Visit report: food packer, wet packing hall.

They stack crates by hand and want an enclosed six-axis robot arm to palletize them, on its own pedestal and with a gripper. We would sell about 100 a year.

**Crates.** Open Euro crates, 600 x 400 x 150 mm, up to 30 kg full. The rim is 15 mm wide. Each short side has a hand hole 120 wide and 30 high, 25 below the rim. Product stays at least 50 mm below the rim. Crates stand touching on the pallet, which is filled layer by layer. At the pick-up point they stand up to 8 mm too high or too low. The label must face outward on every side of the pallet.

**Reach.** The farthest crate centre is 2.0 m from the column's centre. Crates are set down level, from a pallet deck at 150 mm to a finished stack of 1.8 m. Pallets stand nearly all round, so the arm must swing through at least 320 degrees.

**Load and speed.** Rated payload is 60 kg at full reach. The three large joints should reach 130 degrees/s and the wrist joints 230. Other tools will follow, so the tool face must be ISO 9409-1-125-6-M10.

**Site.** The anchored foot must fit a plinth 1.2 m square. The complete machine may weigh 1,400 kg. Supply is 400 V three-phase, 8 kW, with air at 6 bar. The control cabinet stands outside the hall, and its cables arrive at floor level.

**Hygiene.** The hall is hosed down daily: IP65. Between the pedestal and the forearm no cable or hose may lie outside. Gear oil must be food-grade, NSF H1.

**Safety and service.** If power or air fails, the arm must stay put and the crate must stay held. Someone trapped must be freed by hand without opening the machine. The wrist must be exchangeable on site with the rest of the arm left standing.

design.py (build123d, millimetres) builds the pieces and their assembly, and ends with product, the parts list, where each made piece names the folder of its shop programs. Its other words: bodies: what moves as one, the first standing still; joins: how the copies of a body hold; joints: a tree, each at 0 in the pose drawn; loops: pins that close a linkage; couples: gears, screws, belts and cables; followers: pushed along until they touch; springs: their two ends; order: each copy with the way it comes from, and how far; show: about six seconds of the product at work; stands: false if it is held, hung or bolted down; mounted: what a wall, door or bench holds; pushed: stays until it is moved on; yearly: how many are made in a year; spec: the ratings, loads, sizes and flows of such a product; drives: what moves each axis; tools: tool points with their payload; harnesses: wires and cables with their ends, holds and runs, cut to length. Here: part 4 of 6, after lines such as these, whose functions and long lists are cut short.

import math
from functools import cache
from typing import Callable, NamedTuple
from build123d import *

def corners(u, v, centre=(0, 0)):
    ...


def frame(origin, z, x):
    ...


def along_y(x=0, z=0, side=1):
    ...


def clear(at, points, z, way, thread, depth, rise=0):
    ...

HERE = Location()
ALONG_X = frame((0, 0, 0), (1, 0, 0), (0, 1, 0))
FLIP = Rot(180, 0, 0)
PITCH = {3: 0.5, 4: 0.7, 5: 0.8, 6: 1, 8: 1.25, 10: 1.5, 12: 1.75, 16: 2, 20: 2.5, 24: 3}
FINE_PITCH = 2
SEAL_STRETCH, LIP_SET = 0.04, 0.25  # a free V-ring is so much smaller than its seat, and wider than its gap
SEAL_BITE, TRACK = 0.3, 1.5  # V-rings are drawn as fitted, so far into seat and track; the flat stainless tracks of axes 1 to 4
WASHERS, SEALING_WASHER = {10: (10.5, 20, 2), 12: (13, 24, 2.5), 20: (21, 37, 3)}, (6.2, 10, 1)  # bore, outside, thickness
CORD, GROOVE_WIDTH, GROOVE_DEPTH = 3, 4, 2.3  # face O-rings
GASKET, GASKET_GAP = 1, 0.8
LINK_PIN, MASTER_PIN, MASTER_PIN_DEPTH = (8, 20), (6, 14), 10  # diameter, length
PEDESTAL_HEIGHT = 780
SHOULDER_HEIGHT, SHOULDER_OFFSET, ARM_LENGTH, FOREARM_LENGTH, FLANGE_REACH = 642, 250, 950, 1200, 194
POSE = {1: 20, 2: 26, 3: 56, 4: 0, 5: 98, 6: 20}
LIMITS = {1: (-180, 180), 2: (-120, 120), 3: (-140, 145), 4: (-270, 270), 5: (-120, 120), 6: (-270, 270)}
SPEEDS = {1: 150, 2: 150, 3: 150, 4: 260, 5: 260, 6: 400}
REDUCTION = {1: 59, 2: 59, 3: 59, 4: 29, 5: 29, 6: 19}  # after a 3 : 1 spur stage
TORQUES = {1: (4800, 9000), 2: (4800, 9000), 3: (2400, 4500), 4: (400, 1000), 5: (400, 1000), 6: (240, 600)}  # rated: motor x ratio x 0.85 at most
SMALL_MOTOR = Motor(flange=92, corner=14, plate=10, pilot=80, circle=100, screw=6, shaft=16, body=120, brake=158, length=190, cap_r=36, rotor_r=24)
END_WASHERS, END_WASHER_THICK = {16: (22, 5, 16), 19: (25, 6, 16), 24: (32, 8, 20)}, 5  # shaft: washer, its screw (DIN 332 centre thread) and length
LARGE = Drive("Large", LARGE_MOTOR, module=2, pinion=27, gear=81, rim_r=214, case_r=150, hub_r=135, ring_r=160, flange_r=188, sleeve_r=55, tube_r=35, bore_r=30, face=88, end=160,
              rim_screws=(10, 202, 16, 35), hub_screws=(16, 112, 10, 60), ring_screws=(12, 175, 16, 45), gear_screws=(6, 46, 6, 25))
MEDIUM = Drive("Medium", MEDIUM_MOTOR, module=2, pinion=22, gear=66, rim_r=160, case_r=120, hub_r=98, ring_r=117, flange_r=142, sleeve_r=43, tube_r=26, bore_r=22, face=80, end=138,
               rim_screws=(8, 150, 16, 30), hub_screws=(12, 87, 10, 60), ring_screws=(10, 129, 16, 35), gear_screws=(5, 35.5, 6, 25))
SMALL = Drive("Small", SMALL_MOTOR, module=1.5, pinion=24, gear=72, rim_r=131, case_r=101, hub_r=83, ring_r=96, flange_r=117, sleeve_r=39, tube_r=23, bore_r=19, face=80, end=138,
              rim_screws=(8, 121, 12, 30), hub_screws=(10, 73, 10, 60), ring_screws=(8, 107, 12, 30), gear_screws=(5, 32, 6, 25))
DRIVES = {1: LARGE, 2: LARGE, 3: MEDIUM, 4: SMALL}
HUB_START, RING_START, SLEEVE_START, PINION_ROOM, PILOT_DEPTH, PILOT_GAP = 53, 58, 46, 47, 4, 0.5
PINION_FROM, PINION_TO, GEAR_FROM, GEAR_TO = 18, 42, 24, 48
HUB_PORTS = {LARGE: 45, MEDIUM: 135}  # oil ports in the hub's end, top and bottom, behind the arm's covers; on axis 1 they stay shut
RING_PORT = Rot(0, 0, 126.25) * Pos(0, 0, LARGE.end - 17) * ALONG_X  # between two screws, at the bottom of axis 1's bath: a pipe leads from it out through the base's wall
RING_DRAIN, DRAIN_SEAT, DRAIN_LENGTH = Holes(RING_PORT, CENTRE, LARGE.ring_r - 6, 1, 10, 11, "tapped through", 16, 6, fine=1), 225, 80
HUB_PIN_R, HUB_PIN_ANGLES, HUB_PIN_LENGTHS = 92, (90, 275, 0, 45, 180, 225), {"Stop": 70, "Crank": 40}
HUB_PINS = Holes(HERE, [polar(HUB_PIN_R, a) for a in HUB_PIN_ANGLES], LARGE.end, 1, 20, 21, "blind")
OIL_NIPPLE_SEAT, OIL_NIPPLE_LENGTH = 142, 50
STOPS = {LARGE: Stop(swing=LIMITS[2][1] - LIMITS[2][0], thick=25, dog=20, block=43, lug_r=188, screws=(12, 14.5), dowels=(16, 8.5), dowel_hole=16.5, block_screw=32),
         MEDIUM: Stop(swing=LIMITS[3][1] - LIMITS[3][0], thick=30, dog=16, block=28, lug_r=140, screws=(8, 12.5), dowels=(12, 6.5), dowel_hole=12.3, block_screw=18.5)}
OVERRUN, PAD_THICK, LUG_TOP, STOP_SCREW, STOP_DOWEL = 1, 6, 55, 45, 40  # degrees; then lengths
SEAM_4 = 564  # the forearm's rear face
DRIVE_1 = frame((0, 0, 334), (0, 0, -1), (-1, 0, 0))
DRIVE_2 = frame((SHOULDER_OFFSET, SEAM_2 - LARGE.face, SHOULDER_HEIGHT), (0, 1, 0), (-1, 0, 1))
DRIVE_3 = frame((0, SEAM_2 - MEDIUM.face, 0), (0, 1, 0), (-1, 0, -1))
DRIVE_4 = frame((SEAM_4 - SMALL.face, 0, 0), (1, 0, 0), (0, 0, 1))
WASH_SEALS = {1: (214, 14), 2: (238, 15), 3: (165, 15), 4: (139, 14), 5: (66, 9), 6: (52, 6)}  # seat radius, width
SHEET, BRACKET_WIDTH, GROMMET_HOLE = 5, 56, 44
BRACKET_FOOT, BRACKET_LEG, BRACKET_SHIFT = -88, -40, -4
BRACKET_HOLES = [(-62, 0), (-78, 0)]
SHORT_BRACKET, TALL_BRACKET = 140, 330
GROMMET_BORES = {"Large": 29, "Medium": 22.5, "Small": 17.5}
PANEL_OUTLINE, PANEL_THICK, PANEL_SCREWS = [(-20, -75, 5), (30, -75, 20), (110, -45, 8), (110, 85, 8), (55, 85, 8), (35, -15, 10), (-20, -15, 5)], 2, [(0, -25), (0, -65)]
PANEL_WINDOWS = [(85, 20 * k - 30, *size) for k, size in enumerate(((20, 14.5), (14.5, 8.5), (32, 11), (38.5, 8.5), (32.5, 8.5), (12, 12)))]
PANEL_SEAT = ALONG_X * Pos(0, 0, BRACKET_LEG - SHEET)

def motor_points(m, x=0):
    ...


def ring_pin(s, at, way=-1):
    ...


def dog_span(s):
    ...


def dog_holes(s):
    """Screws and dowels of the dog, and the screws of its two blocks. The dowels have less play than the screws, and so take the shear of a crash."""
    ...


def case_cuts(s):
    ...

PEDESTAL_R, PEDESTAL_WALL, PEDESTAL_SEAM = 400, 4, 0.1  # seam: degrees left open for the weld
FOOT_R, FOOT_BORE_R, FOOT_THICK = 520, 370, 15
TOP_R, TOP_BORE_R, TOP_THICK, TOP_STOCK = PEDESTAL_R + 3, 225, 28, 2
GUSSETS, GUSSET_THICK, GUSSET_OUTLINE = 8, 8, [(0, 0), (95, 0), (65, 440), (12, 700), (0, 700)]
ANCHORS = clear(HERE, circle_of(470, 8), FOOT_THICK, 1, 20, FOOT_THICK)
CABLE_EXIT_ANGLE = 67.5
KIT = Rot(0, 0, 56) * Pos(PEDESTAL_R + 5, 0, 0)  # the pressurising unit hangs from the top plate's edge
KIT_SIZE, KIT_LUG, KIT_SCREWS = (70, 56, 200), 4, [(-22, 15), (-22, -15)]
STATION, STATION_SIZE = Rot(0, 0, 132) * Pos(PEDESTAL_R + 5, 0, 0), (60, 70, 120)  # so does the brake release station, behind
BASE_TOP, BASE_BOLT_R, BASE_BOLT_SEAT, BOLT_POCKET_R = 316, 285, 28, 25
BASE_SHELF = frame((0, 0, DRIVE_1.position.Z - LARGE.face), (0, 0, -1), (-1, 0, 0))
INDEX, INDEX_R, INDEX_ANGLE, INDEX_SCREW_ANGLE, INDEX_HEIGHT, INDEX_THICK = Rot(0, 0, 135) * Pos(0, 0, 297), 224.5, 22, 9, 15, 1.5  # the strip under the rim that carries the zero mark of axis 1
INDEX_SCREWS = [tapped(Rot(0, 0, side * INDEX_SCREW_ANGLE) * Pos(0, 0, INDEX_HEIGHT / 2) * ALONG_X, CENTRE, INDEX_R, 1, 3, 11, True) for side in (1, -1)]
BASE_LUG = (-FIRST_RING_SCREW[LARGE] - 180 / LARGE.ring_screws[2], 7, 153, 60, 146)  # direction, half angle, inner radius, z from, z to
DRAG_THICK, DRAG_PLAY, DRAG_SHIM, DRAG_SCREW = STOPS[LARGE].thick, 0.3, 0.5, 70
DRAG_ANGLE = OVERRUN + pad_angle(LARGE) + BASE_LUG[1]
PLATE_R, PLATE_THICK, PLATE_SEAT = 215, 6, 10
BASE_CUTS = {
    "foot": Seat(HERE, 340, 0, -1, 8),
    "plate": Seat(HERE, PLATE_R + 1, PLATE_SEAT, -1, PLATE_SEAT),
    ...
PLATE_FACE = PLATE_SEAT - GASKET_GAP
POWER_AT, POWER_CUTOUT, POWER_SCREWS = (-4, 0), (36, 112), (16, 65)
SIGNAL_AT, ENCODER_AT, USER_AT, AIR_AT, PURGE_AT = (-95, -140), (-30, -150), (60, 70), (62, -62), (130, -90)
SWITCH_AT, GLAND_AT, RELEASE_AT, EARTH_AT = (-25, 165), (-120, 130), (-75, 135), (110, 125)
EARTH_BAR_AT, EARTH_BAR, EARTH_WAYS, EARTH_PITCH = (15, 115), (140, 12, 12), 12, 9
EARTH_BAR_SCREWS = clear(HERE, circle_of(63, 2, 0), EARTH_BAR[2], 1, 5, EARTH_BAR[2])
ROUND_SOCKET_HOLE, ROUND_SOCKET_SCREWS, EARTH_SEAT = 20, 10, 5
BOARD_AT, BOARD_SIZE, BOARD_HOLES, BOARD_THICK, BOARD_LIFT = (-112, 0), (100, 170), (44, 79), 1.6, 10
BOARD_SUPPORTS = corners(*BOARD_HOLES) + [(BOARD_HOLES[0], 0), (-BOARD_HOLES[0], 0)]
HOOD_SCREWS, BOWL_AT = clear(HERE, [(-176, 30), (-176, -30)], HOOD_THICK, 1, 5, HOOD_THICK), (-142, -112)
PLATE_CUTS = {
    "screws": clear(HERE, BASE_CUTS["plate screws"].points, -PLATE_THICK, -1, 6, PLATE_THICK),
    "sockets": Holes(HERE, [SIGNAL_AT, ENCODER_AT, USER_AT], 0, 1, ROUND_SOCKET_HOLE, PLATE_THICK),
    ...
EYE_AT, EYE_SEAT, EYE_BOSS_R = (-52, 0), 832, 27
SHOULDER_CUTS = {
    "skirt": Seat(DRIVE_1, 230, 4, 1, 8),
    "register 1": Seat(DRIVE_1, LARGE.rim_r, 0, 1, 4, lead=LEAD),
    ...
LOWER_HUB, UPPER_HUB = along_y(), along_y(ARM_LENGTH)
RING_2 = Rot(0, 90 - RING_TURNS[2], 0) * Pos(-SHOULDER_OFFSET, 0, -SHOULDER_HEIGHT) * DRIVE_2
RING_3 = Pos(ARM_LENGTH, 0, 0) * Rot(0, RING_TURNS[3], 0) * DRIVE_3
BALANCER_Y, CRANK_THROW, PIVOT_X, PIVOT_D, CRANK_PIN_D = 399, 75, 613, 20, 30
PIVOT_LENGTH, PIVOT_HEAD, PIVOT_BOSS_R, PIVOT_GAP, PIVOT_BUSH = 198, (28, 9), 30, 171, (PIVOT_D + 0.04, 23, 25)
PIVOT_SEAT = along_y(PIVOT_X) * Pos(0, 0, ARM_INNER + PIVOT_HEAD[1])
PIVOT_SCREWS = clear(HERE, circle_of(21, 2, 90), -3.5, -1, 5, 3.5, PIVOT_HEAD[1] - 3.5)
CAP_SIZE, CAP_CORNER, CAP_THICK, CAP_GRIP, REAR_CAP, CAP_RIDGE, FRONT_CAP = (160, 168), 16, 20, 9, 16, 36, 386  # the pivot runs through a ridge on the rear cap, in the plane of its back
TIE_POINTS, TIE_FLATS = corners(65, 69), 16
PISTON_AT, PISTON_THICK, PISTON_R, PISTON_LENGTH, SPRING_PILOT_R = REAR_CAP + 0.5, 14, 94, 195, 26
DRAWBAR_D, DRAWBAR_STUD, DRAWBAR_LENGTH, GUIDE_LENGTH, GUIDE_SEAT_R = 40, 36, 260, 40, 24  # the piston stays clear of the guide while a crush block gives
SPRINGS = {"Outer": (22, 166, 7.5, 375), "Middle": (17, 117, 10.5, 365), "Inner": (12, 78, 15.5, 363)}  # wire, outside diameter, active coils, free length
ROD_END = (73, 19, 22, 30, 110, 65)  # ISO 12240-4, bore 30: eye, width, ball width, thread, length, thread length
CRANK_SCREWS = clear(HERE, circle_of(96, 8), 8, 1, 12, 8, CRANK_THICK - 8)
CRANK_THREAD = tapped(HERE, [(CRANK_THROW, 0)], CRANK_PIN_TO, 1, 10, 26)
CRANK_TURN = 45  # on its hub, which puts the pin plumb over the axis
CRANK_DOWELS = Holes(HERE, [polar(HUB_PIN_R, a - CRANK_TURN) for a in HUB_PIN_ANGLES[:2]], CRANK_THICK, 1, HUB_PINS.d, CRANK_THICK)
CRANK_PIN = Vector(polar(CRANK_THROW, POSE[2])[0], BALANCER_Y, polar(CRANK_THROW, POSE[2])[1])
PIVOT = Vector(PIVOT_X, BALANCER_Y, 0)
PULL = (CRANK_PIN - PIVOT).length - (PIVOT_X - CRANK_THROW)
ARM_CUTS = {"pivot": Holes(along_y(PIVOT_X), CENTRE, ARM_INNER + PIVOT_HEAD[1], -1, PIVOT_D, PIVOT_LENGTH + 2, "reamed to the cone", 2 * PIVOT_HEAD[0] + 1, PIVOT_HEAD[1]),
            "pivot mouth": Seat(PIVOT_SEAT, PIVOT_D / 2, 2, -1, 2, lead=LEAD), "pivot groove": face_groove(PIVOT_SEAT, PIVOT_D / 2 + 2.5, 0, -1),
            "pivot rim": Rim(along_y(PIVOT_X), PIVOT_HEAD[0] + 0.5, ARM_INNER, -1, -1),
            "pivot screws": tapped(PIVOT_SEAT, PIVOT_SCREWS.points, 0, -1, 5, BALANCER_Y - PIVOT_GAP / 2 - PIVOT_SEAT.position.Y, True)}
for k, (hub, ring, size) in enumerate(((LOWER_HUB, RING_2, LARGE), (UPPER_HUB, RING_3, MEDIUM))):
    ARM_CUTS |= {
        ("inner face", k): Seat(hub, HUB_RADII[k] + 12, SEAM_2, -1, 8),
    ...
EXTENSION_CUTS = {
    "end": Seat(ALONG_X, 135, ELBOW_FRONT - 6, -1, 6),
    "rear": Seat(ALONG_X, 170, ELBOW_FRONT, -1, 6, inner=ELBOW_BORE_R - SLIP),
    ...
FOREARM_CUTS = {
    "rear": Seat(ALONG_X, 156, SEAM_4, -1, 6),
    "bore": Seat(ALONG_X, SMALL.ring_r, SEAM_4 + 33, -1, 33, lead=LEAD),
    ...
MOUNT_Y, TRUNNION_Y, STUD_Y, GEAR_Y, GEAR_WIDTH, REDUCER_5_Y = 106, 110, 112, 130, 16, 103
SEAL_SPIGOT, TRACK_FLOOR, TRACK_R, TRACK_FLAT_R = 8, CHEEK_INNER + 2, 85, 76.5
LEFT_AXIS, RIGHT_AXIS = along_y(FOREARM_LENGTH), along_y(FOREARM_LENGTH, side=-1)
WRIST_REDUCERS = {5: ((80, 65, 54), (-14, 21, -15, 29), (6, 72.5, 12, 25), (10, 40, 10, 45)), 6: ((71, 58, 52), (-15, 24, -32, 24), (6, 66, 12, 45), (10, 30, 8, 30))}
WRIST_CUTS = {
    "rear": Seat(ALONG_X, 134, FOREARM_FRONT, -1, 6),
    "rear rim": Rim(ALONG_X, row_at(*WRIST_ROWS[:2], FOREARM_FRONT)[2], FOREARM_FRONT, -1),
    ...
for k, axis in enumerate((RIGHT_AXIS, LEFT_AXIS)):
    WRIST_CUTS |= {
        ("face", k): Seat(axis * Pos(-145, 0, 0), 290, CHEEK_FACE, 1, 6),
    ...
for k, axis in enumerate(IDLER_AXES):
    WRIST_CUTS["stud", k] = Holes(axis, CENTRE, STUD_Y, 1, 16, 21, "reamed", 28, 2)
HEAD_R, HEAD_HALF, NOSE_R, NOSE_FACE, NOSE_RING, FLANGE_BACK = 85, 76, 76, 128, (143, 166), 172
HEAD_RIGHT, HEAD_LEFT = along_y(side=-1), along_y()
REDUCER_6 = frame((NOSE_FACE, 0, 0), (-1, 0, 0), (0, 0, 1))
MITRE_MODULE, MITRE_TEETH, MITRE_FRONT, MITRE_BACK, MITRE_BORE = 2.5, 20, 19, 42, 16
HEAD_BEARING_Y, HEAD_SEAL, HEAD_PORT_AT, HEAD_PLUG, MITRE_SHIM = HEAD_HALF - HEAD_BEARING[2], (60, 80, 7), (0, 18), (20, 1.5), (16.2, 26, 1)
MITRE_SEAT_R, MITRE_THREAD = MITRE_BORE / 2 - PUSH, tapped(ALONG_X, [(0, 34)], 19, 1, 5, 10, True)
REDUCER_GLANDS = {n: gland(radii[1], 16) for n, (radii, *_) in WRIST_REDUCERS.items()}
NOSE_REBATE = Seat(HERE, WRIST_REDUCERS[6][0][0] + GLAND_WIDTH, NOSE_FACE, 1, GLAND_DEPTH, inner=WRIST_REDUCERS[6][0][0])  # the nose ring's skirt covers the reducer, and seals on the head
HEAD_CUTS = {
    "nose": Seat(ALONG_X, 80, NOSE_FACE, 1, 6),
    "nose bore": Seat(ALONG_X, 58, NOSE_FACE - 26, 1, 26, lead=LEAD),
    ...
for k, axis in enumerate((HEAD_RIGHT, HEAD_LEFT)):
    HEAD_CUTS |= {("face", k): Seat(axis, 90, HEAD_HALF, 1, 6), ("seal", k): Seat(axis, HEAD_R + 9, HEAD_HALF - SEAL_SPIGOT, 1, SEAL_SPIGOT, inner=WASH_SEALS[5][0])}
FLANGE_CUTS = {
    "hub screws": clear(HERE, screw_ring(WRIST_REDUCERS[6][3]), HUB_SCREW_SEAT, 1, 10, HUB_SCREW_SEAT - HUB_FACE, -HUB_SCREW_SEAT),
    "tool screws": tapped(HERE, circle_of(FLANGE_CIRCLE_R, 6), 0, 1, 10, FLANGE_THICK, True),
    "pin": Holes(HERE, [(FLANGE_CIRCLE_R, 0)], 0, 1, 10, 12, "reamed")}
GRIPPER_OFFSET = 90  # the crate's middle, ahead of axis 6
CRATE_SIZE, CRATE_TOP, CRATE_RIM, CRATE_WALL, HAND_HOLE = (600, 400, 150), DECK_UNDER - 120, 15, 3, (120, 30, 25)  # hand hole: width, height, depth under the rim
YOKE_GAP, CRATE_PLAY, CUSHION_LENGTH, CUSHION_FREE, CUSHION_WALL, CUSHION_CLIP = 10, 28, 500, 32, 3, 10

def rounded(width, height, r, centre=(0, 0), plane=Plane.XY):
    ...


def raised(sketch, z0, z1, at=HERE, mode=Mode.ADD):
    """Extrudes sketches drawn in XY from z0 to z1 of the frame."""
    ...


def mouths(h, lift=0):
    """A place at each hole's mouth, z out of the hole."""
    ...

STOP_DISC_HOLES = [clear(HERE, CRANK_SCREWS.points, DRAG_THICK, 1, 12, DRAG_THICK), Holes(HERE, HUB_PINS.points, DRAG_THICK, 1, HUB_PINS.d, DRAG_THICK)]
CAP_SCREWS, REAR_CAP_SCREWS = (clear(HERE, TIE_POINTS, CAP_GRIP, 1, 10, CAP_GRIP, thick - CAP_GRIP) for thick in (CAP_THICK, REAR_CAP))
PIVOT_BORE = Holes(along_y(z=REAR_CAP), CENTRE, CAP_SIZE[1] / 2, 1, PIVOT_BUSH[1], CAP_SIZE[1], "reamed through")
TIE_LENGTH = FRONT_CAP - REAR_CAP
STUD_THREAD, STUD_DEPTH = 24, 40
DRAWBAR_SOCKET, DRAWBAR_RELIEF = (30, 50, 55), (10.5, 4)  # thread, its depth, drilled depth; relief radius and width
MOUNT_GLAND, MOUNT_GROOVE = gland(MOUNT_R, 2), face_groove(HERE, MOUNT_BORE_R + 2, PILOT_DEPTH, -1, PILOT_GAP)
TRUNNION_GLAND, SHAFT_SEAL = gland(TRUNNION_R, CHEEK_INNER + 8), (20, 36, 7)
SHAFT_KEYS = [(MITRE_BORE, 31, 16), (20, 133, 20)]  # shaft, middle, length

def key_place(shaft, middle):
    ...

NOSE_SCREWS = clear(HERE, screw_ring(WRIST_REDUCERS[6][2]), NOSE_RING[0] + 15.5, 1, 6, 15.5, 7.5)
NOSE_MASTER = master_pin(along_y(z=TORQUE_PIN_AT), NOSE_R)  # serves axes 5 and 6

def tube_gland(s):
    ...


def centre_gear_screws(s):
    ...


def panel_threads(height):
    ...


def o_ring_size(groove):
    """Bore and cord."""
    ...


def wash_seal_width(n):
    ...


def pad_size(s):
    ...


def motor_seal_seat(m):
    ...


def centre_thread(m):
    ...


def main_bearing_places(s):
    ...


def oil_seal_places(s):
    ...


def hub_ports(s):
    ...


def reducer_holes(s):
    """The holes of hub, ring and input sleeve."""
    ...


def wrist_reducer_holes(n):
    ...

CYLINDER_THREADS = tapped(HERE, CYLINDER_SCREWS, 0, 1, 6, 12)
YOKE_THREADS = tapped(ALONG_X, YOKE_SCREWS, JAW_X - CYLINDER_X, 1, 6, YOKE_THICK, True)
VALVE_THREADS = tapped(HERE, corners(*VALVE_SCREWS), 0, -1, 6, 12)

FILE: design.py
def make_crate():
    """Euro crate, z = 0 at its rim."""
    (length, width, height), rim, wall = CRATE_SIZE, CRATE_RIM, CRATE_WALL
    with BuildPart() as crate:
        raised(rounded(length - 2 * (rim - wall), width - 2 * (rim - wall), 9), -height, 0)
        for z in (0, wall - HAND_HOLE[2], 18 - height):
            raised(rounded(length, width, 16), z - wall, z)
        raised([rounded(wall, width, 0, (x, 0)) for x in (-270, -235, -45, 45, 235, 270)], 18 - height, -wall)
        raised([rounded(length, wall, 0, (0, y)) for y in (-170, -85, 85, 170)], 18 - height, -wall)
        raised(rounded(length - 2 * rim, width - 2 * rim, 6), wall - height, 0, mode=Mode.SUBTRACT)
        raised(rounded(*HAND_HOLE[:2], 8, (0, -HAND_HOLE[2] - HAND_HOLE[1] / 2)), -length, length, ALONG_X, Mode.SUBTRACT)
        raised([rounded(150, 14, 0, (x, z)) for x in (-140, 140) for z in (50, 76, 102, 128)], -width, width, along_y(), Mode.SUBTRACT)
    return crate.part


# ---------------------------------------------------------------- The links' frames

SHOULDER = Pos(0, 0, PEDESTAL_HEIGHT)
BASE = SHOULDER * Rot(0, 0, -POSE[1])
ARM = SHOULDER * Pos(SHOULDER_OFFSET, 0, SHOULDER_HEIGHT) * Rot(0, POSE[2] - 90, 0)
ELBOW = ARM * Pos(ARM_LENGTH, 0, 0) * Rot(0, POSE[3], 0)
FOREARM = ELBOW * Rot(POSE[4], 0, 0)
WRIST = FOREARM * Pos(FOREARM_LENGTH, 0, 0) * Rot(0, POSE[5], 0)
TOOL = WRIST * frame((FLANGE_REACH, 0, 0), (1, 0, 0), (0, 0, 1)) * Rot(0, 0, POSE[6])
GRIPPER = TOOL * FLIP * Pos(GRIPPER_OFFSET, 0, 0)
PLATE = BASE * Pos(0, 0, PLATE_FACE)
CAGE = ARM * frame(PIVOT, CRANK_PIN - PIVOT, Vector(0, 1, 0).cross(CRANK_PIN - PIVOT))
CRANK = SHOULDER * DRIVE_2 * Pos(0, 0, LARGE.end) * Rot(0, 0, CRANK_TURN)
# Axes 1 to 4: the frame and link of the gear case, then those of the reducer's ring
CARTRIDGES = {1: (SHOULDER * DRIVE_1, "shoulder", BASE * DRIVE_1, "base"), 2: (SHOULDER * DRIVE_2, "shoulder", ARM * RING_2, "upper arm"),
              3: (ELBOW * DRIVE_3, "elbow", ARM * RING_3, "upper arm"), 4: (ELBOW * DRIVE_4, "elbow", FOREARM * DRIVE_4, "forearm")}


def point(at, x=0, y=0, z=0):
    return [round(v, 4) for v in (at * Pos(x, y, z)).position]


def heading(at, x=0, y=0, z=1):
    return [round(v, 7) for v in (at * Pos(x, y, z)).position - at.position]


# ---------------------------------------------------------------- List of pieces

def threads(*holes):
    return [{"male": False, "d": h.d, "pitch": h.pitch, "from": point(at), "to": point(at, z=-h.depth)} for h in holes if h.kind.startswith("tapped") for at in mouths(h)]


def thread(d, z0, z1, male=True, pitch=None):
    return [{"male": male, "d": d, "pitch": pitch or PITCH[d], "from": [0, 0, z0], "to": [0, 0, z1]}]


PAINT, STAINLESS = "#8d918f paint", "stainless steel"
# The gears' teeth are honed after hardening, and the aluminium castings are heat-treated to T6 before machining
IRON, ALLOY, GEAR_STEEL, A304 = "ductile iron", "aluminium A356", "case-hardening steel 16MnCr5", "stainless steel 304"
SIZES = (LARGE, MEDIUM, SMALL)
SEAL_TRACKS = {n: f"{name} seal track" for n, name in enumerate(("Base", "Shoulder", "Elbow", "Forearm"), 1)}
pieces = {}


def made(material, finish, *names):
    pieces.update({name: {"folder": name.lower().replace(" ", "_"), "material": material, "finish": finish} for name in names})


def bought(name, what, finish=None, material=None, grams=None, **more):
    pieces[name] = {"bought": what} | {k: v for k, v in (dict(finish=finish, material=material, grams=grams) | more).items() if v}


made(A304, STAINLESS, "Pedestal foot", "Pedestal shell", "Pedestal top", "Pedestal gusset", "Connector plate", "Short harness bracket", "Tall harness bracket", "Harness angle", "Harness plate", "Plug panel",
     "Hose holder", "Gripper deck", "Gripper side", "Hook jaw", "Crate locator", "Stop shim", "Drip hood", "Index plate", "Rating plate", *SEAL_TRACKS.values())
made(IRON, PAINT, "Base", "Shoulder", *(f"{s.name} gear case" for s in SIZES))
made(ALLOY, PAINT, "Shoulder cover", "Upper arm", "Lower arm cover", "Upper arm cover", "Elbow", "Elbow cover", "Extension", "Forearm", "Wrist housing", "Wrist cover", "Wrist head")
made("aluminium 5052-H32", PAINT, "Side plate", "Extension cover", "Forearm cover")
made("aluminium 6061-T6", "aluminium", "Motor mount")
made("aluminium 1050-H14", "aluminium", *(f"{s.name} crush block" for s in STOPS))
made("rubber EPDM", "black rubber", "Side gasket", "Connector gasket", "Shoulder gasket", "Elbow gasket", "Extension gasket", "Forearm gasket")
made("rubber FKM", "black rubber", "Wrist gasket")  # it stands in the oil: all gear baths hold food-grade (NSF H1) PAO, ISO VG 150
made(GEAR_STEEL, "steel", "Idler gear", "Wrist gear", "Wrist pinion", *(f"{s.name} {kind}" for s in SIZES for kind in ("centre gear", "pinion")))
made("alloy steel 42CrMo4", "blackened steel", "Crank", "Cross shaft", "Idler stud", "Trunnion")
made("steel C45", "blackened steel", "Spring piston", "Drawbar", "Tie bar")
made("structural steel S355", "blackened steel", "Rear spring cap", "Front spring cap", "Journal disc", *(f"{s.name} cable tube" for s in SIZES), *(f"{s.name} stop dog" for s in STOPS))
made("wear steel 450 HB", "blackened steel", "Stop disc", "Drag ring")
made("stainless steel 316", STAINLESS, "Nose ring", "Tool flange", "Wrist seal track")
made("stainless steel 420", STAINLESS, "Pivot pin")
made("phosphor bronze", "bronze", "Guide bush")
made("spring steel", "blackened steel", *(f"{name} spring" for name in SPRINGS))  # ends ground, shot-peened, the middle one wound left-handed
made("FR4", "green", "Brake release board")
pieces["Spring piston"]["threads"] = thread(STUD_THREAD, PISTON_LENGTH, PISTON_LENGTH - STUD_DEPTH, False, FINE_PITCH)
pieces["Drawbar"]["threads"] = thread(STUD_THREAD, -DRAWBAR_RELIEF[1], -DRAWBAR_STUD, True, FINE_PITCH) + thread(DRAWBAR_SOCKET[0], DRAWBAR_LENGTH, DRAWBAR_LENGTH - DRAWBAR_SOCKET[1], False, FINE_PITCH)

O_RINGS = {"Lower cover O-ring": ARM_CUTS["groove", 0], "Upper cover O-ring": ARM_CUTS["groove", 1], "Pivot O-ring": ARM_CUTS["pivot groove"],
           "Extension O-ring": EXTENSION_CUTS["groove"], "Forearm O-ring": FOREARM_CUTS["groove"], "Head O-ring": REDUCER_GLANDS[6], "Nose O-ring": NOSE_REBATE,
           "Tilt ring O-ring": REDUCER_GLANDS[5], "Tilt hub O-ring": HEAD_CUTS["groove"], "Trunnion O-ring": TRUNNION_GLAND, "Mount O-ring": MOUNT_GLAND, "Wrist motor O-ring": MOUNT_GROOVE}
for s in SIZES:
    O_RINGS |= {f"{s.name} case O-ring": case_cuts(s)["groove"], f"{s.name} motor O-ring": case_cuts(s)["motor groove"], f"{s.name} tube O-ring": tube_gland(s)}
for s, torque, brake, ratio, motor_grams, reducer_grams in ((LARGE, 32, 40, REDUCTION[2], (15500, 6700, 2600, 600), (25000, 25000, 15900, 1000, 30)),
                                                           (MEDIUM, 16, 20, REDUCTION[3], (8500, 3550, 1600, 450), (12200, 10500, 4000, 750, 22)),
                                                           (SMALL, 5.5, 8, REDUCTION[4], (3400, 1400, 750, 300), (8500, 6000, 2800, 620, 18))):
    motor = f"brushless servo motor 400 V {torque} N m, flange {s.motor.flange}, with 24 V brake {brake} N m, multi-turn absolute encoder and FKM shaft seal"
    for part, finish, grams in zip(("stator", "rotor", "brake", "encoder"), ("black paint", "steel", "dark grey paint", "#b02018 paint"), motor_grams):
        bought(f"{s.name} motor {part}", motor, finish, "steel", grams, threads=threads(centre_thread(s.motor)) if part == "rotor" else None)
    bought(f"{s.name} motor shaft seal", motor, "black rubber", "rubber FKM", s.motor.shaft // 2)
    outside, d, length = END_WASHERS[s.motor.shaft]
    bought(f"{s.name} end washer", f"countersunk shaft end washer {outside} x {END_WASHER_THICK} for M{d}", "blackened steel", "steel", outside // 2)
    bought(f"{s.name} end screw, thread lock", f"ISO10642 M{d}x{length}", "blackened steel")
    reducer = f"hollow cycloidal reducer {ratio}:1, {2 * s.flange_r} across, with angular contact main bearings and an oil seal at each end"
    for part, grams in zip(("hub", "ring", "input", "main bearing", "oil seal"), reducer_grams):
        finish, material = ("black rubber", "rubber FKM") if part == "oil seal" else ("steel", "steel")
        bought(f"{s.name} reducer {part}", reducer, finish, material, grams, threads=threads(*reducer_holes(s).get(part, ())))
    bought(f"{s.name} grommet", f"split clamping grommet, bore {GROMMET_BORES[s.name]}, for a hole of {GROMMET_HOLE}", "black rubber", "rubber NBR", 14)
for n, name, grams in ((5, "Tilt", (1700, 2900, 230)), (6, "Roll", (1250, 3450, 420))):
    for part, g in zip(("ring", "hub", "input"), grams):
        bought(f"{name} reducer {part}", f"cycloidal reducer {REDUCTION[n]}:1, {2 * WRIST_REDUCERS[n][0][0]} across, sealed, with crossed roller bearing", "steel", "steel", g,
               threads=threads(wrist_reducer_holes(n)["hub"]) if part == "hub" else None)
for name, groove in O_RINGS.items():
    bought(name, "ORING {:g}x{}".format(*o_ring_size(groove)), "black rubber", "rubber FKM")
for n, (r, _) in WASH_SEALS.items():
    free = f"{2 * r * (1 - SEAL_STRETCH):.0f} x {wash_seal_width(n) * (1 + LIP_SET):.1f}"
    bought(f"Axis {n} wash seal", f"V-ring face seal, FKM, free {free}, fitted {2 * r} x {wash_seal_width(n):g}, cut to size by the seal maker", "black rubber", "rubber FKM", r // 2)
bought("Shaft seal", "radial shaft seal {} x {} x {}".format(*SHAFT_SEAL), "black rubber", "rubber FKM", 7)
bought("Head oil seal", "radial shaft seal {} x {} x {}".format(*HEAD_SEAL), "black rubber", "rubber FKM", 25)
bought("Head plug", "sealing plug DIN 908 M20 x 1.5 with FKM ring", STAINLESS, A304, 40, threads=thread(HEAD_PLUG[0], 0, -12, pitch=HEAD_PLUG[1]))
bought("Mitre shim", "shim washer 16 x 26, 1 thick as drawn, chosen from 0.2 to 1.8", "steel", "steel", 3)
bought("Sealing washer", "bonded sealing washer M6, stainless and FKM", STAINLESS, A304, 0.4)
for name, number in (("Idler", 6204), ("Shaft", 6004)):
    for ring in ("inner", "outer"):
        bought(f"{name} bearing {ring}", f"BEARING {number}")
for ring, grams in (("inner", 160), ("outer", 260)):
    bought(f"Head bearing {ring}", "ball bearing 6012-2RS C3 60 x 95 x 18", "steel", "steel", grams)
# The balancer's load never lifts, and would wipe out a grease film, so both its ends run on PTFE liners
bought("Crank rod end", "maintenance-free rod end GAR30-UK-2RS, PTFE fabric liner, hard-chromed ball, M30 x 2, thread lock", "zinc steel", "steel", 850,
       threads=thread(ROD_END[3], ROD_END[4] - ROD_END[5], ROD_END[4], pitch=FINE_PITCH))
bought("Crank rod end ball", pieces["Crank rod end"]["bought"], "chrome", "steel", 80)
bought("Pivot bush", "maintenance-free bush ISO 3547 20 x 23 x 25, steel-backed, PTFE liner", "bronze", "steel", 19)
bought("Mitre gear", "straight mitre gear, module 2.5, 20 teeth, bore 16 with keyway and set screw hole, case-hardened", "steel", "steel", 190, threads=threads(MITRE_THREAD))
bought("Mitre key", "parallel key DIN 6885 A 5x5x16", "steel", "steel", 3)
bought("Gear key", "parallel key DIN 6885 A 6x6x20", "steel", "steel", 5)
bought("Circlip", "circlip DIN 471 20 x 1.2", "blackened steel", "spring steel", 1.3, flexible=True)
bought("Bore circlip", "circlip DIN 472 47 x 1.75", "blackened steel", "spring steel", 6, flexible=True)
bought("Set screw, thread lock", "ISO4026 M5x8", "blackened steel")
bought("Crank washer", "washer DIN 440 M10, 11 x 34 x 3", "zinc steel", "steel", 19)
for d in WASHERS:
    bought(f"Washer M{d}", f"ISO7089 M{d}", STAINLESS if d == 20 else "blackened steel")  # 300 HV under the 12.9 screws
bought("Blanking screw", "ISO4026 M16x16", STAINLESS)
bought("Base dowel", "ISO2338 16x40", STAINLESS)
bought("Diamond pin", "diamond locating pin 16 x 40", STAINLESS, A304, 52)
bought("Link pin", "hardened diamond locating pin {} x {}".format(*LINK_PIN), STAINLESS, "stainless steel 420", 7)
bought("Mastering pin", "ISO2338 {}x{}".format(*MASTER_PIN), STAINLESS)
for name, length in HUB_PIN_LENGTHS.items():
    bought(f"{name} spring pin", f"heavy slotted spring pin ISO 8752 {HUB_PINS.d} x {length}", "blackened steel", "spring steel", round(1.5 * length))
bought("Tool dowel", "ISO2338 10x20", STAINLESS)
bought("Floor anchor", "bonded anchor M20 with cap nut, drawn from the floor up", STAINLESS, A304, 150)  # its rod goes on 170 into the concrete
bought("Oil plug", "sealing plug M10 x 1 with bonded seal", STAINLESS, A304, 12, threads=thread(10, 0, -10, pitch=1))

bought("Oil nipple", f"hollow screw M12 x 1 x {OIL_NIPPLE_LENGTH} with bonded seal and screw cap, thread lock", STAINLESS, A304, 45, threads=thread(12, 0, -OIL_NIPPLE_LENGTH, pitch=1))
bought("Drain pipe", f"hollow screw M10 x 1 x {DRAIN_LENGTH} with bonded seal and screw cap, thread lock", STAINLESS, A304, 45, threads=thread(10, 0, -DRAIN_LENGTH, pitch=1))
bought("Catch bowl", "clear leak-oil bowl 35 ml, M12 x 1 with sealing ring", "clear", "copolyester", 20, threads=thread(12, 0, -PLATE_THICK, pitch=1))
for s in STOPS:
    bought(f"{s.name} stop buffer", "polyurethane buffer pad {} x {} x {}, 95 Shore A".format(*pad_size(s), PAD_THICK), "#d8a020 plastic", "TPU", 5)
    d = STOPS[s].dowels[0]
    bought(f"{s.name} stop dowel", f"hardened dowel pin ISO 8734 {d} x {STOP_DOWEL}", "steel", "steel", d * d // 4)
bought("Lifting eye", "eye bolt DIN 580 M24", "zinc steel", "steel", 870, threads=thread(24, 0, -36))
bought("Board standoff", "hexagon standoff M3 x 10, male and female", STAINLESS, A304, 2, threads=thread(3, 0, -6) + thread(3, BOARD_LIFT, 2, False))
bought("Earth stud", "earth stud M6 with toothed lock washer and nut", "nickel", "brass C360", 10, threads=thread(6, 0, -PLATE_THICK))
bought("Air fitting", "bulkhead push-in fitting M16 x 1, for 8 mm hose outside and 5 mm inside, with sealing ring", STAINLESS, A304, 45, threads=thread(16, 0, -12, pitch=1))
bought("Pressure switch", "pressure switch 30 mbar, 24 V, IP67, M12 x 1 with sealing ring", "black plastic", "PBT-GF30", 45, threads=thread(12, 0, -8, pitch=1))
bought("Cable gland", "cable gland M12 x 1 for 3 to 6 mm, with sealing ring", STAINLESS, A304, 18, threads=thread(12, 0, -8, pitch=1))
bought("Earth bar", f"earth bar, {EARTH_WAYS} screw terminals for 0.75 to 10 mm2", "brass", "brass C360", 130)
bought("Release station", "control station IP69K, 24 V 2 A: shrouded hold-to-run button ahead of a two-pole selector 0 and 1 to 6, break before make", "dark grey plastic", "PBT-GF30", 380)
bought("Release socket", "M12 panel socket, 17 contacts, M16 x 1 with sealing ring", "nickel", "brass C360", 22, threads=thread(16, 0, -10, pitch=1))
bought("Pressurising unit", "filter and precision regulator, 6 bar to 50 mbar, for 8 mm hose", "dark grey paint", "aluminium A380", 800)
bought("Crate sensor", "diffuse light sensor M12, 24 V, IP69K", STAINLESS, A304, 40, threads=thread(12, 0, -30, pitch=1))
bought("Power socket", "modular heavy-duty bulkhead socket, size 24 B, with gasket: 6 contacts 40 A, 12 contacts 16 A, and earth, 500 V", "grey paint", "aluminium A380", 320)
bought("Signal socket", "M23 flange socket, 17 contacts, with gasket", "nickel", "brass C360", 45)
bought("Encoder socket", "M23 flange socket, 12 contacts, with gasket", "nickel", "brass C360", 45)
bought("User socket", "M23 flange socket, 19 contacts, with gasket", "nickel", "brass C360", 45)
bought("Jaw cylinder body", "guided pneumatic cylinder, bore 32, stroke 25, 6 bar, with a spring-applied end lock when out, and position sensor", "aluminium", "aluminium 6061-T6", 800, threads=threads(CYLINDER_THREADS))
bought("Jaw cylinder rod", pieces["Jaw cylinder body"]["bought"], STAINLESS, A304, 900, threads=threads(YOKE_THREADS))
bought("Valve box", "5/2 solenoid valve 24 V 2 W, spring return, in a washdown enclosure with threaded inserts, exhaust and sensor inputs", "#c4c6c8 plastic", "PBT-GF30", 1100, threads=threads(VALVE_THREADS))
for part, grams in (("rotor", 2300), ("stator", 600)):
    bought(f"Feedthrough {part}", "rotary feedthrough for flange 125, one air way and eight slip rings, sealed, with its own bearing", "aluminium", "aluminium 6061-T6", grams)
bought("Rim cushion", f"clip-on edge profile with a hollow bulb {CUSHION_FREE} x {CUSHION_WALL}, food-grade silicone 70 Shore A, cut to {CUSHION_LENGTH}", "grey rubber", "silicone", 185)
bought("Torque pin", "shoulder screw ISO 7379 8 x 16, M6", STAINLESS, A304, 12, threads=thread(6, 0, -9))
bought("Crate", "Euro crate 600 x 400 x 150", "#3fa024 plastic", "HDPE", 1500, prop=True)

# ---------------------------------------------------------------- Places, joins and order of assembly

places = {}
bodies, joins, joints, couples, order = {"base": []}, [], [], [], []


def put(steps, body, piece, where, way=None, travel=60, join=None, **more):
    """Adds copies of a piece to a link, and the step that brings them in from the side way."""
    where = where if isinstance(where, list) else [where]
    known = places.setdefault(piece, [])
    names = [f"{piece}-{len(known) + k + 1}" for k in range(len(where))]
    known += where
    bodies.setdefault(body, []).extend(names)
    joins.extend([name, *join] for name in names if join)
    steps.append({"put": list(names)} | ({"from": way, "travel": travel} if way else {}) | more)
    return names[0]


def also(steps, body, piece, where, join=None):
    """Another part of the unit of the last step."""
    name = put(steps, body, piece, where, join=join)
    steps[-2]["put"] += steps[-1]["put"]
    steps.pop()
    return name


def screws(steps, body, link, holes, d, length, lift=0, outside=False, singly=False, washer=None, inward=0, path=None):
    """Screws in a pattern of holes: 12.9, but A4-80 outside and on the board; their thread lock also seals the holes that are tapped through."""
    piece = f"{'Stainless' if outside else 'Cap'} screw M{d}x{length}, thread lock"
    bought(piece, f"ISO4762 M{d}x{length}", STAINLESS if outside else "blackened steel")
    layers = [(washer, lift), (piece, lift + WASHERS.get(d, SEALING_WASHER)[2])] if washer else [(piece, lift)]
    for name, height in layers:
        where = [link * at for at in mouths(holes, height)]
        for some in where if singly else [where]:
            if inward and name == washer:  # past the rim of an opening
                put(steps, body, name, some, path=[heading(some, z=length + 40), list(((link * holes.at * Pos(0, 0, holes.z)).position - some.position).normalized() * inward), heading(some, z=200)])
            else:
                put(steps, body, name, some, **({"path": path} if path else {"way": heading(where[0]), "travel": length + d + 2}))


def fit_group(steps, name, inner, way=None, travel=0, **more):
    steps += [{"group": name, "steps": inner}, {"put": ["@" + name]} | ({"from": way, "travel": travel} if way else {}) | more]


def fit_o_ring(steps, body, name, link, travel=60):
    groove = O_RINGS[name]
    at = link * groove.at * Pos(0, 0, groove.z + groove.way * (GROOVE_DEPTH if o_ring_size(groove)[1] == CORD else groove.rise) / 2)
    put(steps, body, name, at, heading(at, z=math.copysign(1, groove.way * travel)), abs(travel))


def fit_pin(steps, body, link, hole, holder):
    """Presses a link pin or a mastering pin home, to the floor of its hole."""
    at = link * mouths(hole, -hole.depth)[0]
    put(steps, body, "Link pin" if hole.d == LINK_PIN[0] else "Mastering pin", at, heading(at), 90, (holder, "press"))


def fit_stud(steps, name, body, at, travel=60):
    studs[name] = put(steps, body, "Earth stud", at, heading(at), travel), at


def hinge(name, on, moves, at, **more):
    joints.append({"name": name, "type": "hinge", "on": on, "moves": moves, "at": point(at), "axis": heading(at)} | more)


def fit_motor(steps, n, size, link, at, pinion_piece, turn, sockets=0):
    """Motor n, turned so that the teeth mesh. The pinion goes on warm, and the end screw draws it home."""
    unit, rotor = [], f"motor {n} rotor"
    stator = put(unit, link, f"{size.name} motor stator", at)
    shaft = also(unit, rotor, f"{size.name} motor rotor", at * Rot(0, 0, turn))
    also(unit, link, f"{size.name} motor brake", at)
    also(unit, link, f"{size.name} motor shaft seal", at * Pos(0, 0, motor_seal_seat(size.motor).z))
    cap = at * Rot(0, 0, sockets)
    encoders[n] = also(unit, link, f"{size.name} motor encoder", cap), cap, size.motor
    gear = put(unit, rotor, pinion_piece, at * Rot(0, 0, turn), heading(at), 30, (shaft, "press"))  # a light shrink fit; the key carries the torque
    for piece in ("end washer", "end screw, thread lock"):
        put(unit, rotor, f"{size.name} {piece}", at * Pos(0, 0, PINION_TO), heading(at), 30)
    fit_group(steps, f"motor {n}", unit, heading(at, z=-1), 60)
    m = size.motor
    screws(steps, link, at, clear(HERE, motor_points(m), -m.plate, -1, m.screw, 0), m.screw, 20 if m is SMALL_MOTOR else 25)
    hinge(rotor, link, rotor, at)
    drives.append({"joint": f"axis {n}", "by": [stator, shaft], "rated": TORQUES[n][0], "peak": TORQUES[n][1], "speed": SPEEDS[n], "brake": True} | ({"with": "axis 5"} if n == 6 else {}))
    return gear


def fit_dog(steps, body, s, face, carrier):
    """A dog with its blocks and pads; the face's z points into the flange that carries it."""
    stop, out, (dog_screws, dowels, block_screws) = STOPS[s], heading(face, z=-1), dog_holes(s)
    seat = face * Pos(0, 0, -stop.thick)
    put(steps, body, f"{s.name} stop dowel", [face * Pos(*p, -STOP_DOWEL / 2) for p in dowels.points], out, join=(carrier, "press"))
    put(steps, body, f"{s.name} stop dog", seat, out)
    screws(steps, body, seat, dog_screws, stop.screws[0], STOP_SCREW)
    for at in (seat, face * FLIP):
        block = put(steps, body, f"{s.name} crush block", at, out)
        put(steps, body, f"{s.name} stop buffer", at * Rot(0, 0, 180 + stop.block) * along_y(sum(dog_span(s)) / 2, stop.thick / 2), out, join=(block, "glue"))
    screws(steps, body, seat, block_screws, 5, 40)


def reducer_steps(n):
    (at, link, ring_at, other), s, steps, sleeve = CARTRIDGES[n], DRIVES[n], [], f"input {n}"
    hub = put(steps, link, f"{s.name} reducer hub", at)
    ring = also(steps, other, f"{s.name} reducer ring", ring_at)
    also(steps, other, f"{s.name} reducer main bearing", [ring_at * Pos(0, 0, z) for z in main_bearing_places(s)])
    also(steps, other, f"{s.name} reducer oil seal", [ring_at * Pos(0, 0, z) for z in oil_seal_places(s)])
    shaft = also(steps, sleeve, f"{s.name} reducer input", at)
    if s in HUB_PORTS:
        put(steps, link, "Oil plug", [at * p for p in mouths(hub_ports(s))], heading(at), 30)
    if n == 2:
        put(steps, other, "Oil plug", ring_at * mouths(RING_DRAIN)[0], heading(ring_at * RING_PORT), 50)
    fit_pin(steps, other, ring_at, ring_pin(s, HERE, 1), ring)
    centre_gears[n] = put(steps, sleeve, f"{s.name} centre gear", at, heading(at, z=-1), 30)
    screws(steps, sleeve, at, centre_gear_screws(s), s.gear_screws[0], s.gear_screws[3])
    if n in (2, 3):
        fit_dog(steps, other, s, ring_at * Pos(0, 0, RING_START), ring)
    hinge(sleeve, link, sleeve, at * Pos(0, 0, s.face))
    couples.append({"follows": sleeve, "drive": f"axis {n}", "ratio": REDUCTION[n], "between": [shaft, hub if link == LINKS[n] else ring], "unit": True})
    return steps


def fit_bracket(steps, link, at, height, size):
    put(steps, link, "Tall harness bracket" if height == TALL_BRACKET else "Short harness bracket", at, heading(at), 320)
    bracket = steps[-1]["put"][0]
    screws(steps, link, at, clear(HERE, BRACKET_HOLES, SHEET, 1, 6, 0), 6, 12)
    return fit_grommet(steps, link, at * Pos(0, 0, height), size, bracket)


def fit_grommet(steps, link, at, size, holder):
    # The split grommet is closed round the bundle and squeezed into its hole
    return {"by": put(steps, link, f"{size} grommet", at, heading(at), 12, (holder, "snap")), "at": point(at, z=-SHEET / 2), "along": heading(at)}


def fit_case(steps, n):
    """Closes reducer n with its gear case, and adds what that carries."""
    (at, link, _, _), s, unit = CARTRIDGES[n], DRIVES[n], []
    cuts = case_cuts(s)
    case = put(unit, link, f"{s.name} gear case", at)
    put(unit, link, f"{s.name} cable tube", at, heading(at), 70, (case, "press"))
    fit_pin(unit, link, at, cuts["pin"], case)
    for place in ("case", "motor", "tube"):
        fit_o_ring(unit, link, f"{s.name} {place} O-ring", at, 130)
    fit_group(steps, f"gear case {n}", unit, heading(at, z=-1), 180)
    screws(steps, link, at, cuts["hub screws"], s.hub_screws[0], s.hub_screws[3])
    put(steps, link, "Oil plug", [at * p for p in mouths(cuts["plugs"])], heading(at, z=-1), 20)  # the oil goes in here once the motor is on
    gear = fit_motor(steps, n, s, link, at * Pos(s.offset, 0, 0), f"{s.name} pinion", 0 if s.pinion % 2 else 180 / s.pinion, 90 * (n == 4))
    couples.append({"follows": f"motor {n} rotor", "drive": f"input {n}", "ratio": -s.gear / s.pinion, "between": [gear, centre_gears[n]]})
    foot, height = at * Pos(BRACKET_SHIFT, 0, 0) * FLIP, TALL_BRACKET if n in (1, 4) else SHORT_BRACKET
    clamps[f"case {n}"] = fit_bracket(steps, link, foot, height, ("Large", "Medium", "Medium", "Small")[n - 1])
    if n in (1, 3):  # the panel points toward the link's cover
        middle = foot * Pos(0, 0, height) * PANEL_SEAT * Pos(0, 0, -PANEL_THICK / 2) * Rot(0, 180 * (n == 3), 0)
        panel = put(steps, link, "Plug panel", middle * Pos(0, 0, -PANEL_THICK / 2), heading(foot, -1, 0, 0), 30)
        screws(steps, link, foot, panel_threads(height), 5, 8, lift=PANEL_THICK)
        plug_places[link] = panel, [middle * Pos(u, v) * Rot(180 * (n == 1), 0, 0) for u, v, _, _ in PANEL_WINDOWS]


def fit_cartridge(steps, n):
    (at, link, _, _), s, unit = CARTRIDGES[n], DRIVES[n], reducer_steps(n)
    fit_case(unit, n)
    fit_group(steps, f"drive {n}", unit, heading(at), 400)
    screws(steps, link, at, case_cuts(s)["rim screws"], s.rim_screws[0], s.rim_screws[3])


def fit_wash_seal(steps, n, seat):
    at, link, _, _ = CARTRIDGES[n]
    put(steps, link, f"Axis {n} wash seal", at * Pos(0, 0, 4 if n == 1 else DRIVES[n].face - WASH_SEALS[n][1]), heading(at), 200, (seat, "press"))


def fit_track(steps, n, casting_copy):
    """The polished ring that the lip of axis n runs on."""
    _, _, at, link = CARTRIDGES[n]
    face = DRIVE_1.position.Z - BASE_TOP if n == 1 else DRIVES[n].face
    put(steps, link, SEAL_TRACKS[n], at * Pos(0, 0, face - TRACK), heading(at, z=-1), 20, (casting_copy, "glue"))


def fit_cover(steps, link, face, gasket, cover, holes, d, length, cover_at=HERE):
    """A cover on a flat gasket; the face's z points out of the housing."""
    put(steps, link, gasket, face * Pos(0, 0, (GASKET_GAP - GASKET) / 2), heading(face), 120)
    at = face * Pos(0, 0, GASKET_GAP) * cover_at
    put(steps, link, cover, at, heading(face), 120)
    screws(steps, link, at, holes, d, length, outside=True)


drives, encoders, centre_gears, clamps, plug_places, studs = [], {}, {}, {}, {}, {}
LINKS = ["base", "shoulder", "upper arm", "elbow", "forearm", "head", "flange"]
AXES = [SHOULDER * Pos(0, 0, BASE_SHELF.position.Z), ARM * LOWER_HUB, ELBOW * along_y(), FOREARM * ALONG_X * Pos(0, 0, SEAM_4), WRIST * along_y(), TOOL]
for n, at in enumerate(AXES, 1):
    hinge(f"axis {n}", LINKS[n - 1], LINKS[n], at, range=[end - POSE[n] for end in LIMITS[n]])

# Pedestal: TIG fillet welds; the top plate is skimmed and drilled after welding
put(order, "base", "Pedestal foot", HERE)
put(order, "base", "Pedestal shell", Pos(0, 0, FOOT_THICK) * Rot(0, 0, CABLE_EXIT_ANGLE), [0, 0, 1], join=("Pedestal foot-1", "weld"))
for k in range(GUSSETS):
    at = Rot(0, 0, 360 * k / GUSSETS) * frame((PEDESTAL_R, GUSSET_THICK / 2, FOOT_THICK), (0, -1, 0), (1, 0, 0))
    joins.append([put(order, "base", "Pedestal gusset", at, heading(at, 1, 0, 0), 140, ("Pedestal shell-1", "weld")), "Pedestal foot-1", "weld"])
put(order, "base", "Pedestal top", BASE * Pos(0, 0, -TOP_THICK), [0, 0, 1], join=("Pedestal shell-1", "weld"))
put(order, "base", "Floor anchor", mouths(ANCHORS), [0, 0, 1])
FLOOR_ANCHORS = order[-1]["put"]
for piece, (u, v) in zip(("Base dowel", "Diamond pin"), BASE_CUTS["dowels"].points):
    put(order, "base", piece, BASE * Pos(u, v, -22), [0, 0, 1], join=("Pedestal top-1", "press"))

# Shoulder, drive 1, base and connector plate
column, foot, drag, panel = [], [], [], []
put(column, "shoulder", "Shoulder", SHOULDER)
put(column, "shoulder", "Lifting eye", SHOULDER * Pos(*EYE_AT, EYE_SEAT), [0, 0, 1])
fit_pin(column, "shoulder", SHOULDER, SHOULDER_CUTS["master"], "Shoulder-1")
fit_cartridge(column, 1)
fit_wash_seal(column, 1, "Large gear case-1")
put(foot, "base", "Base", BASE)
fit_track(foot, 1, "Base-1")
put(foot, "base", "Blanking screw", [BASE * at for at in mouths(BASE_CUTS["limiter"])], [0, 0, 1])
put(foot, "base", "Index plate", BASE * INDEX, heading(BASE * INDEX, 1, 0, 0))
for hole in INDEX_SCREWS:
    screws(foot, "base", BASE * INDEX, hole, 3, 8, lift=INDEX_THICK, outside=True)
fit_stud(foot, "base", "base", BASE * mouths(BASE_CUTS["earth"])[0], 90)
fit_group(column, "base", foot, [0, 0, -1], 200)
screws(column, "base", BASE, BASE_CUTS["ring screws"], 12, LARGE.ring_screws[3])
DRAIN = BASE * mouths(BASE_CUTS["drain"])[0]
put(column, "base", "Drain pipe", DRAIN, heading(DRAIN), DRAIN_LENGTH + 20)
HUB_END = SHOULDER * DRIVE_1 * Pos(0, 0, LARGE.end)
DRAG = HUB_END * Rot(0, 0, 180 - BASE_LUG[0]) * Pos(0, 0, DRAG_SHIM)
put(drag, "drag ring", "Drag ring", DRAG)
fit_dog(drag, "drag ring", LARGE, DRAG * Pos(0, 0, DRAG_THICK) * FLIP, "Drag ring-1")
fit_group(column, "drag ring", drag, [0, 0, -1], 200)  # greased
for piece, z in (("Journal disc", 0), ("Stop shim", DRAG_THICK), ("Stop disc", DRAG_THICK + DRAG_SHIM)):
    put(column, "shoulder", piece, HUB_END * Pos(0, 0, z), [0, 0, -1], 200)
STOP_DISC = places["Stop disc"][0]
put(column, "shoulder", "Stop spring pin", [STOP_DISC * at for at in mouths(STOP_DISC_HOLES[1], -HUB_PIN_LENGTHS["Stop"])], [0, 0, -1], 200, ("Large reducer hub-1", "press"))
screws(column, "shoulder", STOP_DISC, STOP_DISC_HOLES[0], 12, DRAG_SCREW)
hinge("drag stop", "shoulder", "drag ring", DRAG * Pos(0, 0, DRAG_THICK / 2), range=[-round(DRAG_ANGLE), round(DRAG_ANGLE)])
put(panel, "base", "Connector plate", PLATE)
UNDER = PLATE * Pos(0, 0, -PLATE_THICK)
ROUND_SOCKETS = [(f"{name} socket", centre, (ROUND_SOCKET_SCREWS,) * 2, 3, 3, 8) for name, centre in (("Signal", SIGNAL_AT), ("Encoder", ENCODER_AT), ("User", USER_AT))]
for piece, centre, pattern, flange, d, length in (("Power socket", POWER_AT, POWER_SCREWS, 4, 4, 10), *ROUND_SOCKETS):
    put(panel, "base", piece, UNDER * Pos(*centre) * FLIP, [0, 0, -1])
    screws(panel, "base", UNDER * Pos(*centre) * FLIP, clear(HERE, corners(*pattern), flange, 1, d, 0), d, length, outside=True)
put(panel, "base", "Air fitting", [UNDER * Pos(*centre) * FLIP for centre in (AIR_AT, PURGE_AT)], [0, 0, -1])
for piece, centre in (("Pressure switch", SWITCH_AT), ("Cable gland", GLAND_AT), ("Release socket", RELEASE_AT), ("Catch bowl", BOWL_AT)):  # the switch stands outside, its port open to the inside
    put(panel, "base", piece, UNDER * Pos(*centre) * FLIP, [0, 0, -1])
put(panel, "base", "Earth bar", PLATE * Pos(*EARTH_BAR_AT), [0, 0, 1])
screws(panel, "base", PLATE * Pos(*EARTH_BAR_AT), EARTH_BAR_SCREWS, 5, 20, outside=True)
BOARD = PLATE * Pos(*BOARD_AT, BOARD_LIFT)
put(panel, "base", "Board standoff", [PLATE * at for at in mouths(PLATE_CUTS["board"])], [0, 0, 1])
put(panel, "base", "Brake release board", BOARD, [0, 0, 1])
screws(panel, "base", BOARD, clear(HERE, BOARD_SUPPORTS, BOARD_THICK, 1, 3, 0), 3, 8, outside=True)
fit_stud(panel, "plate", "base", PLATE * Pos(*EARTH_AT))
clamps["base"] = fit_bracket(panel, "base", PLATE * Rot(0, 0, 180), SHORT_BRACKET, "Large")
put(panel, "base", "Drip hood", PLATE, heading(PLATE, -1, 0, 0), 170)
screws(panel, "base", PLATE, HOOD_SCREWS, 5, 8)
put(column, "base", "Connector gasket", PLATE * Pos(0, 0, (GASKET_GAP - GASKET) / 2), [0, 0, -1])
fit_group(column, "connector plate", panel, [0, 0, -1], 180)
screws(column, "base", PLATE, PLATE_CUTS["screws"], 6, 16, outside=True)
fit_group(order, "column", column, [0, 0, 1], 100)
screws(order, "base", BASE, BASE_CUTS["bolts"], 20, 60, outside=True, singly=True, washer="Washer M20")
for piece, at in (("Pressurising unit", BASE * KIT), ("Release station", BASE * STATION)):
    put(order, "base", piece, at, heading(at, 1, 0, 0), 80)
    screws(order, "base", at, clear(HERE, KIT_SCREWS, KIT_LUG, 1, 6, 0), 6, 16, outside=True)

# Drive 2, crank, upper arm and balancer
fit_cartridge(order, 2)
fit_wash_seal(order, 2, "Shoulder-1")
put(order, "shoulder", "Crank", CRANK, [0, 1, 0])
put(order, "shoulder", "Crank spring pin", [CRANK * at for at in mouths(CRANK_DOWELS, -HUB_PIN_LENGTHS["Crank"])], [0, 1, 0], join=("Large reducer hub-2", "press"))
screws(order, "shoulder", CRANK, CRANK_SCREWS, 12, 25)
arm, cage, lid = [], [], []
REAR, FRONT, PISTON = CAGE * Pos(0, 0, REAR_CAP) * FLIP, CAGE * Pos(0, 0, FRONT_CAP), CAGE * Pos(0, 0, PISTON_AT + PULL)
CRANK_EYE = CAGE * Pos(0, 0, (CRANK_PIN - PIVOT).length) * FLIP
put(cage, "spring cage", "Rear spring cap", REAR)
for side in (1, -1):
    at = CAGE * along_y(side=side) * Pos(0, 0, PIVOT_BORE.z - PIVOT_BUSH[2])
    put(cage, "spring cage", "Pivot bush", at, heading(at), 40, ("Rear spring cap-1", "press"))
put(cage, "spring cage", "Tie bar", [CAGE * Pos(u, v, REAR_CAP) * Rot(0, 0, math.copysign(15, u * v)) for u, v in TIE_POINTS], heading(CAGE))
screws(cage, "spring cage", REAR, REAR_CAP_SCREWS, 10, 35)
put(cage, "drawbar", "Spring piston", PISTON, heading(CAGE), TIE_LENGTH)
for name in SPRINGS:
    put(cage, "spring cage", f"{name} spring", PISTON * Pos(0, 0, PISTON_THICK), heading(CAGE), TIE_LENGTH)
put(lid, "spring cage", "Front spring cap", FRONT)
put(lid, "spring cage", "Guide bush", FRONT, heading(REAR), join=("Front spring cap-1", "press"))
fit_group(cage, "front cap", lid, heading(CAGE), GUIDE_LENGTH + 10)
screws(cage, "spring cage", FRONT, CAP_SCREWS, 10, 35)  # these reach 26 into the bars, and so let the springs (19.5 of preload) go slack before they come out


def out_of_arm(first, middle):
    """Along the balancer by first, on until its station middle lies on axis 2, and out through the lower opening."""
    rest = (ARM * Pos(0, BALANCER_Y, 0)).position - (CAGE * Pos(0, 0, middle + first)).position
    return [heading(CAGE, z=first), list(rest), [0, 240, 0]]


put(arm, "upper arm", "Upper arm", ARM)

for n in (2, 3):
    fit_track(arm, n, "Upper arm-1")
    fit_pin(arm, "upper arm", ARM, ARM_CUTS["master", n - 2], "Upper arm-1")
fit_group(arm, "balancer", cage, path=out_of_arm(100, 202))
fit_o_ring(arm, "upper arm", "Pivot O-ring", ARM)
put(arm, "upper arm", "Pivot pin", ARM * PIVOT_SEAT, [0, -1, 0], PIVOT_LENGTH + 20)
screws(arm, "upper arm", ARM * PIVOT_SEAT, PIVOT_SCREWS, 5, 12, outside=True)
# Drawbar and rod end go in unloaded, with thread lock; the spanner works on the drawbar's flats, in the open hub
put(arm, "drawbar", "Drawbar", PISTON * Pos(0, 0, PISTON_LENGTH), path=out_of_arm(240, 333))
put(arm, "drawbar", "Crank rod end", CRANK_EYE, path=out_of_arm(60, PIVOT_X - 100))
also(arm, "shoulder", "Crank rod end ball", CRANK_EYE)
fit_group(order, "upper arm", arm, [0, 1, 0], 160)
screws(order, "upper arm", ARM, ARM_CUTS["ring screws", 0], 12, LARGE.ring_screws[3], singly=True, washer="Washer M12")
put(order, "shoulder", "Crank washer", CRANK * mouths(CRANK_THREAD)[0], [0, 1, 0], 130)
screws(order, "shoulder", CRANK, CRANK_THREAD, 10, 25, lift=3)

# Head with the reducer of axis 6
head, roll, plate = [], [], []
ROLL, NOSE = WRIST * REDUCER_6, WRIST * frame((0, 0, 0), (1, 0, 0), (0, 0, 1))
put(roll, "head", "Roll reducer ring", ROLL)
ROLL_HUB = ROLL * Rot(0, 0, -POSE[6])
also(roll, "flange", "Roll reducer hub", ROLL_HUB)
IN_MESH = NOSE * Rot(0, 0, POSE[5] - 90 - 180 / MITRE_TEETH)
also(roll, "input 6", "Roll reducer input", IN_MESH)
put(roll, "input 6", "Mitre shim", IN_MESH * Pos(0, 0, MITRE_BACK), heading(ROLL), 40)
put(roll, "input 6", "Mitre key", IN_MESH * key_place(*SHAFT_KEYS[0][:2]), heading(IN_MESH, 1, 0, 0), 70)
put(roll, "input 6", "Mitre gear", IN_MESH, heading(ROLL), 40)
put(roll, "input 6", "Set screw, thread lock", IN_MESH * mouths(MITRE_THREAD, -1)[0], heading(IN_MESH, 1, 0, 0), 20)
fit_o_ring(roll, "head", "Head O-ring", ROLL, 130)
fit_pin(roll, "flange", ROLL_HUB, wrist_reducer_holes(6)["pin"], "Roll reducer hub-1")
put(head, "head", "Wrist head", WRIST)
fit_group(head, "roll reducer", roll, heading(NOSE), 130)
fit_o_ring(head, "head", "Nose O-ring", NOSE)
put(head, "head", "Nose ring", NOSE, heading(NOSE))
screws(head, "head", NOSE, NOSE_SCREWS, 6, WRIST_REDUCERS[6][2][3], outside=True, washer="Sealing washer")
fit_pin(head, "head", NOSE, NOSE_MASTER, "Nose ring-1")
put(plate, "flange", "Tool flange", TOOL)
put(plate, "flange", "Axis 6 wash seal", NOSE * Pos(0, 0, FLANGE_BACK) * FLIP, heading(ROLL), 30, ("Tool flange-1", "press"))
fit_group(head, "tool flange", plate, heading(TOOL), 60)
screws(head, "flange", TOOL, FLANGE_CUTS["hub screws"], 10, WRIST_REDUCERS[6][3][3], outside=True)
fit_o_ring(head, "head", "Tilt hub O-ring", WRIST)
LEFT, RIGHT = FOREARM * LEFT_AXIS, FOREARM * RIGHT_AXIS
put(head, "head", "Head oil seal", LEFT * Pos(0, 0, HEAD_BEARING_Y - HEAD_SEAL[2] - 0.5), heading(LEFT), 40, ("Wrist head-1", "press"))
put(head, "head", "Head bearing outer", LEFT * Pos(0, 0, HEAD_BEARING_Y), heading(LEFT), 30, ("Wrist head-1", "press"))
also(head, "forearm", "Head bearing inner", LEFT * Pos(0, 0, HEAD_BEARING_Y))
for at in (LEFT, RIGHT):
    put(head, "head", "Axis 5 wash seal", at * Pos(0, 0, HEAD_HALF - SEAL_SPIGOT), heading(at), 20, ("Wrist head-1", "press"))
for k in (0, 1):
    at = WRIST * mouths(HEAD_CUTS["port", k])[0]
    put(head, "head", "Head plug", at, heading(at), 30)
hinge("input 6", "head", "input 6", ROLL * FLIP)
couples.append({"follows": "input 6", "drive": "axis 6", "ratio": REDUCTION[6], "between": ["Roll reducer input-1", "Roll reducer hub-1"], "unit": True})

# Wrist. The spur gears of each cheek and the mitre gears (3.3 m/s) run in oil; gears on shafts are driven by keys
wrist, tilt, trunnion = [], [], []
TILT, CROSS = RIGHT * Pos(0, 0, REDUCER_5_Y) * FLIP, LEFT
put(wrist, "forearm", "Wrist housing", FOREARM)
fit_pin(wrist, "forearm", FOREARM, WRIST_CUTS["master"], "Wrist housing-1")
fit_stud(wrist, "wrist", "forearm", FOREARM * mouths(WRIST_CUTS["earth"])[0])
for at in (LEFT, RIGHT):
    put(wrist, "forearm", "Wrist seal track", at * Pos(0, 0, TRACK_FLOOR) * FLIP, join=("Wrist housing-1", "glue"), path=[heading(at, z=-20), heading(FOREARM, 230, 0, 0)])
fit_group(wrist, "head", head, heading(FOREARM, 1, 0, 0), 230)
put(tilt, "forearm", "Tilt reducer ring", TILT)
TILT_HUB = WRIST * HEAD_RIGHT * Pos(0, 0, REDUCER_5_Y) * FLIP
also(tilt, "head", "Tilt reducer hub", TILT_HUB)
also(tilt, "input 5", "Tilt reducer input", RIGHT)
fit_o_ring(tilt, "forearm", "Tilt ring O-ring", TILT)
fit_pin(tilt, "head", TILT_HUB, wrist_reducer_holes(5)["pin"], "Tilt reducer hub-1")
fit_group(wrist, "tilt reducer", tilt, heading(RIGHT), 90)
screws(wrist, "forearm", TILT, wrist_reducer_holes(5)["ring"], 6, WRIST_REDUCERS[5][2][3])
screws(wrist, "head", TILT_HUB, wrist_reducer_holes(5)["hub"], 10, WRIST_REDUCERS[5][3][3])
put(trunnion, "forearm", "Trunnion", LEFT)
fit_o_ring(trunnion, "forearm", "Trunnion O-ring", LEFT, -60)
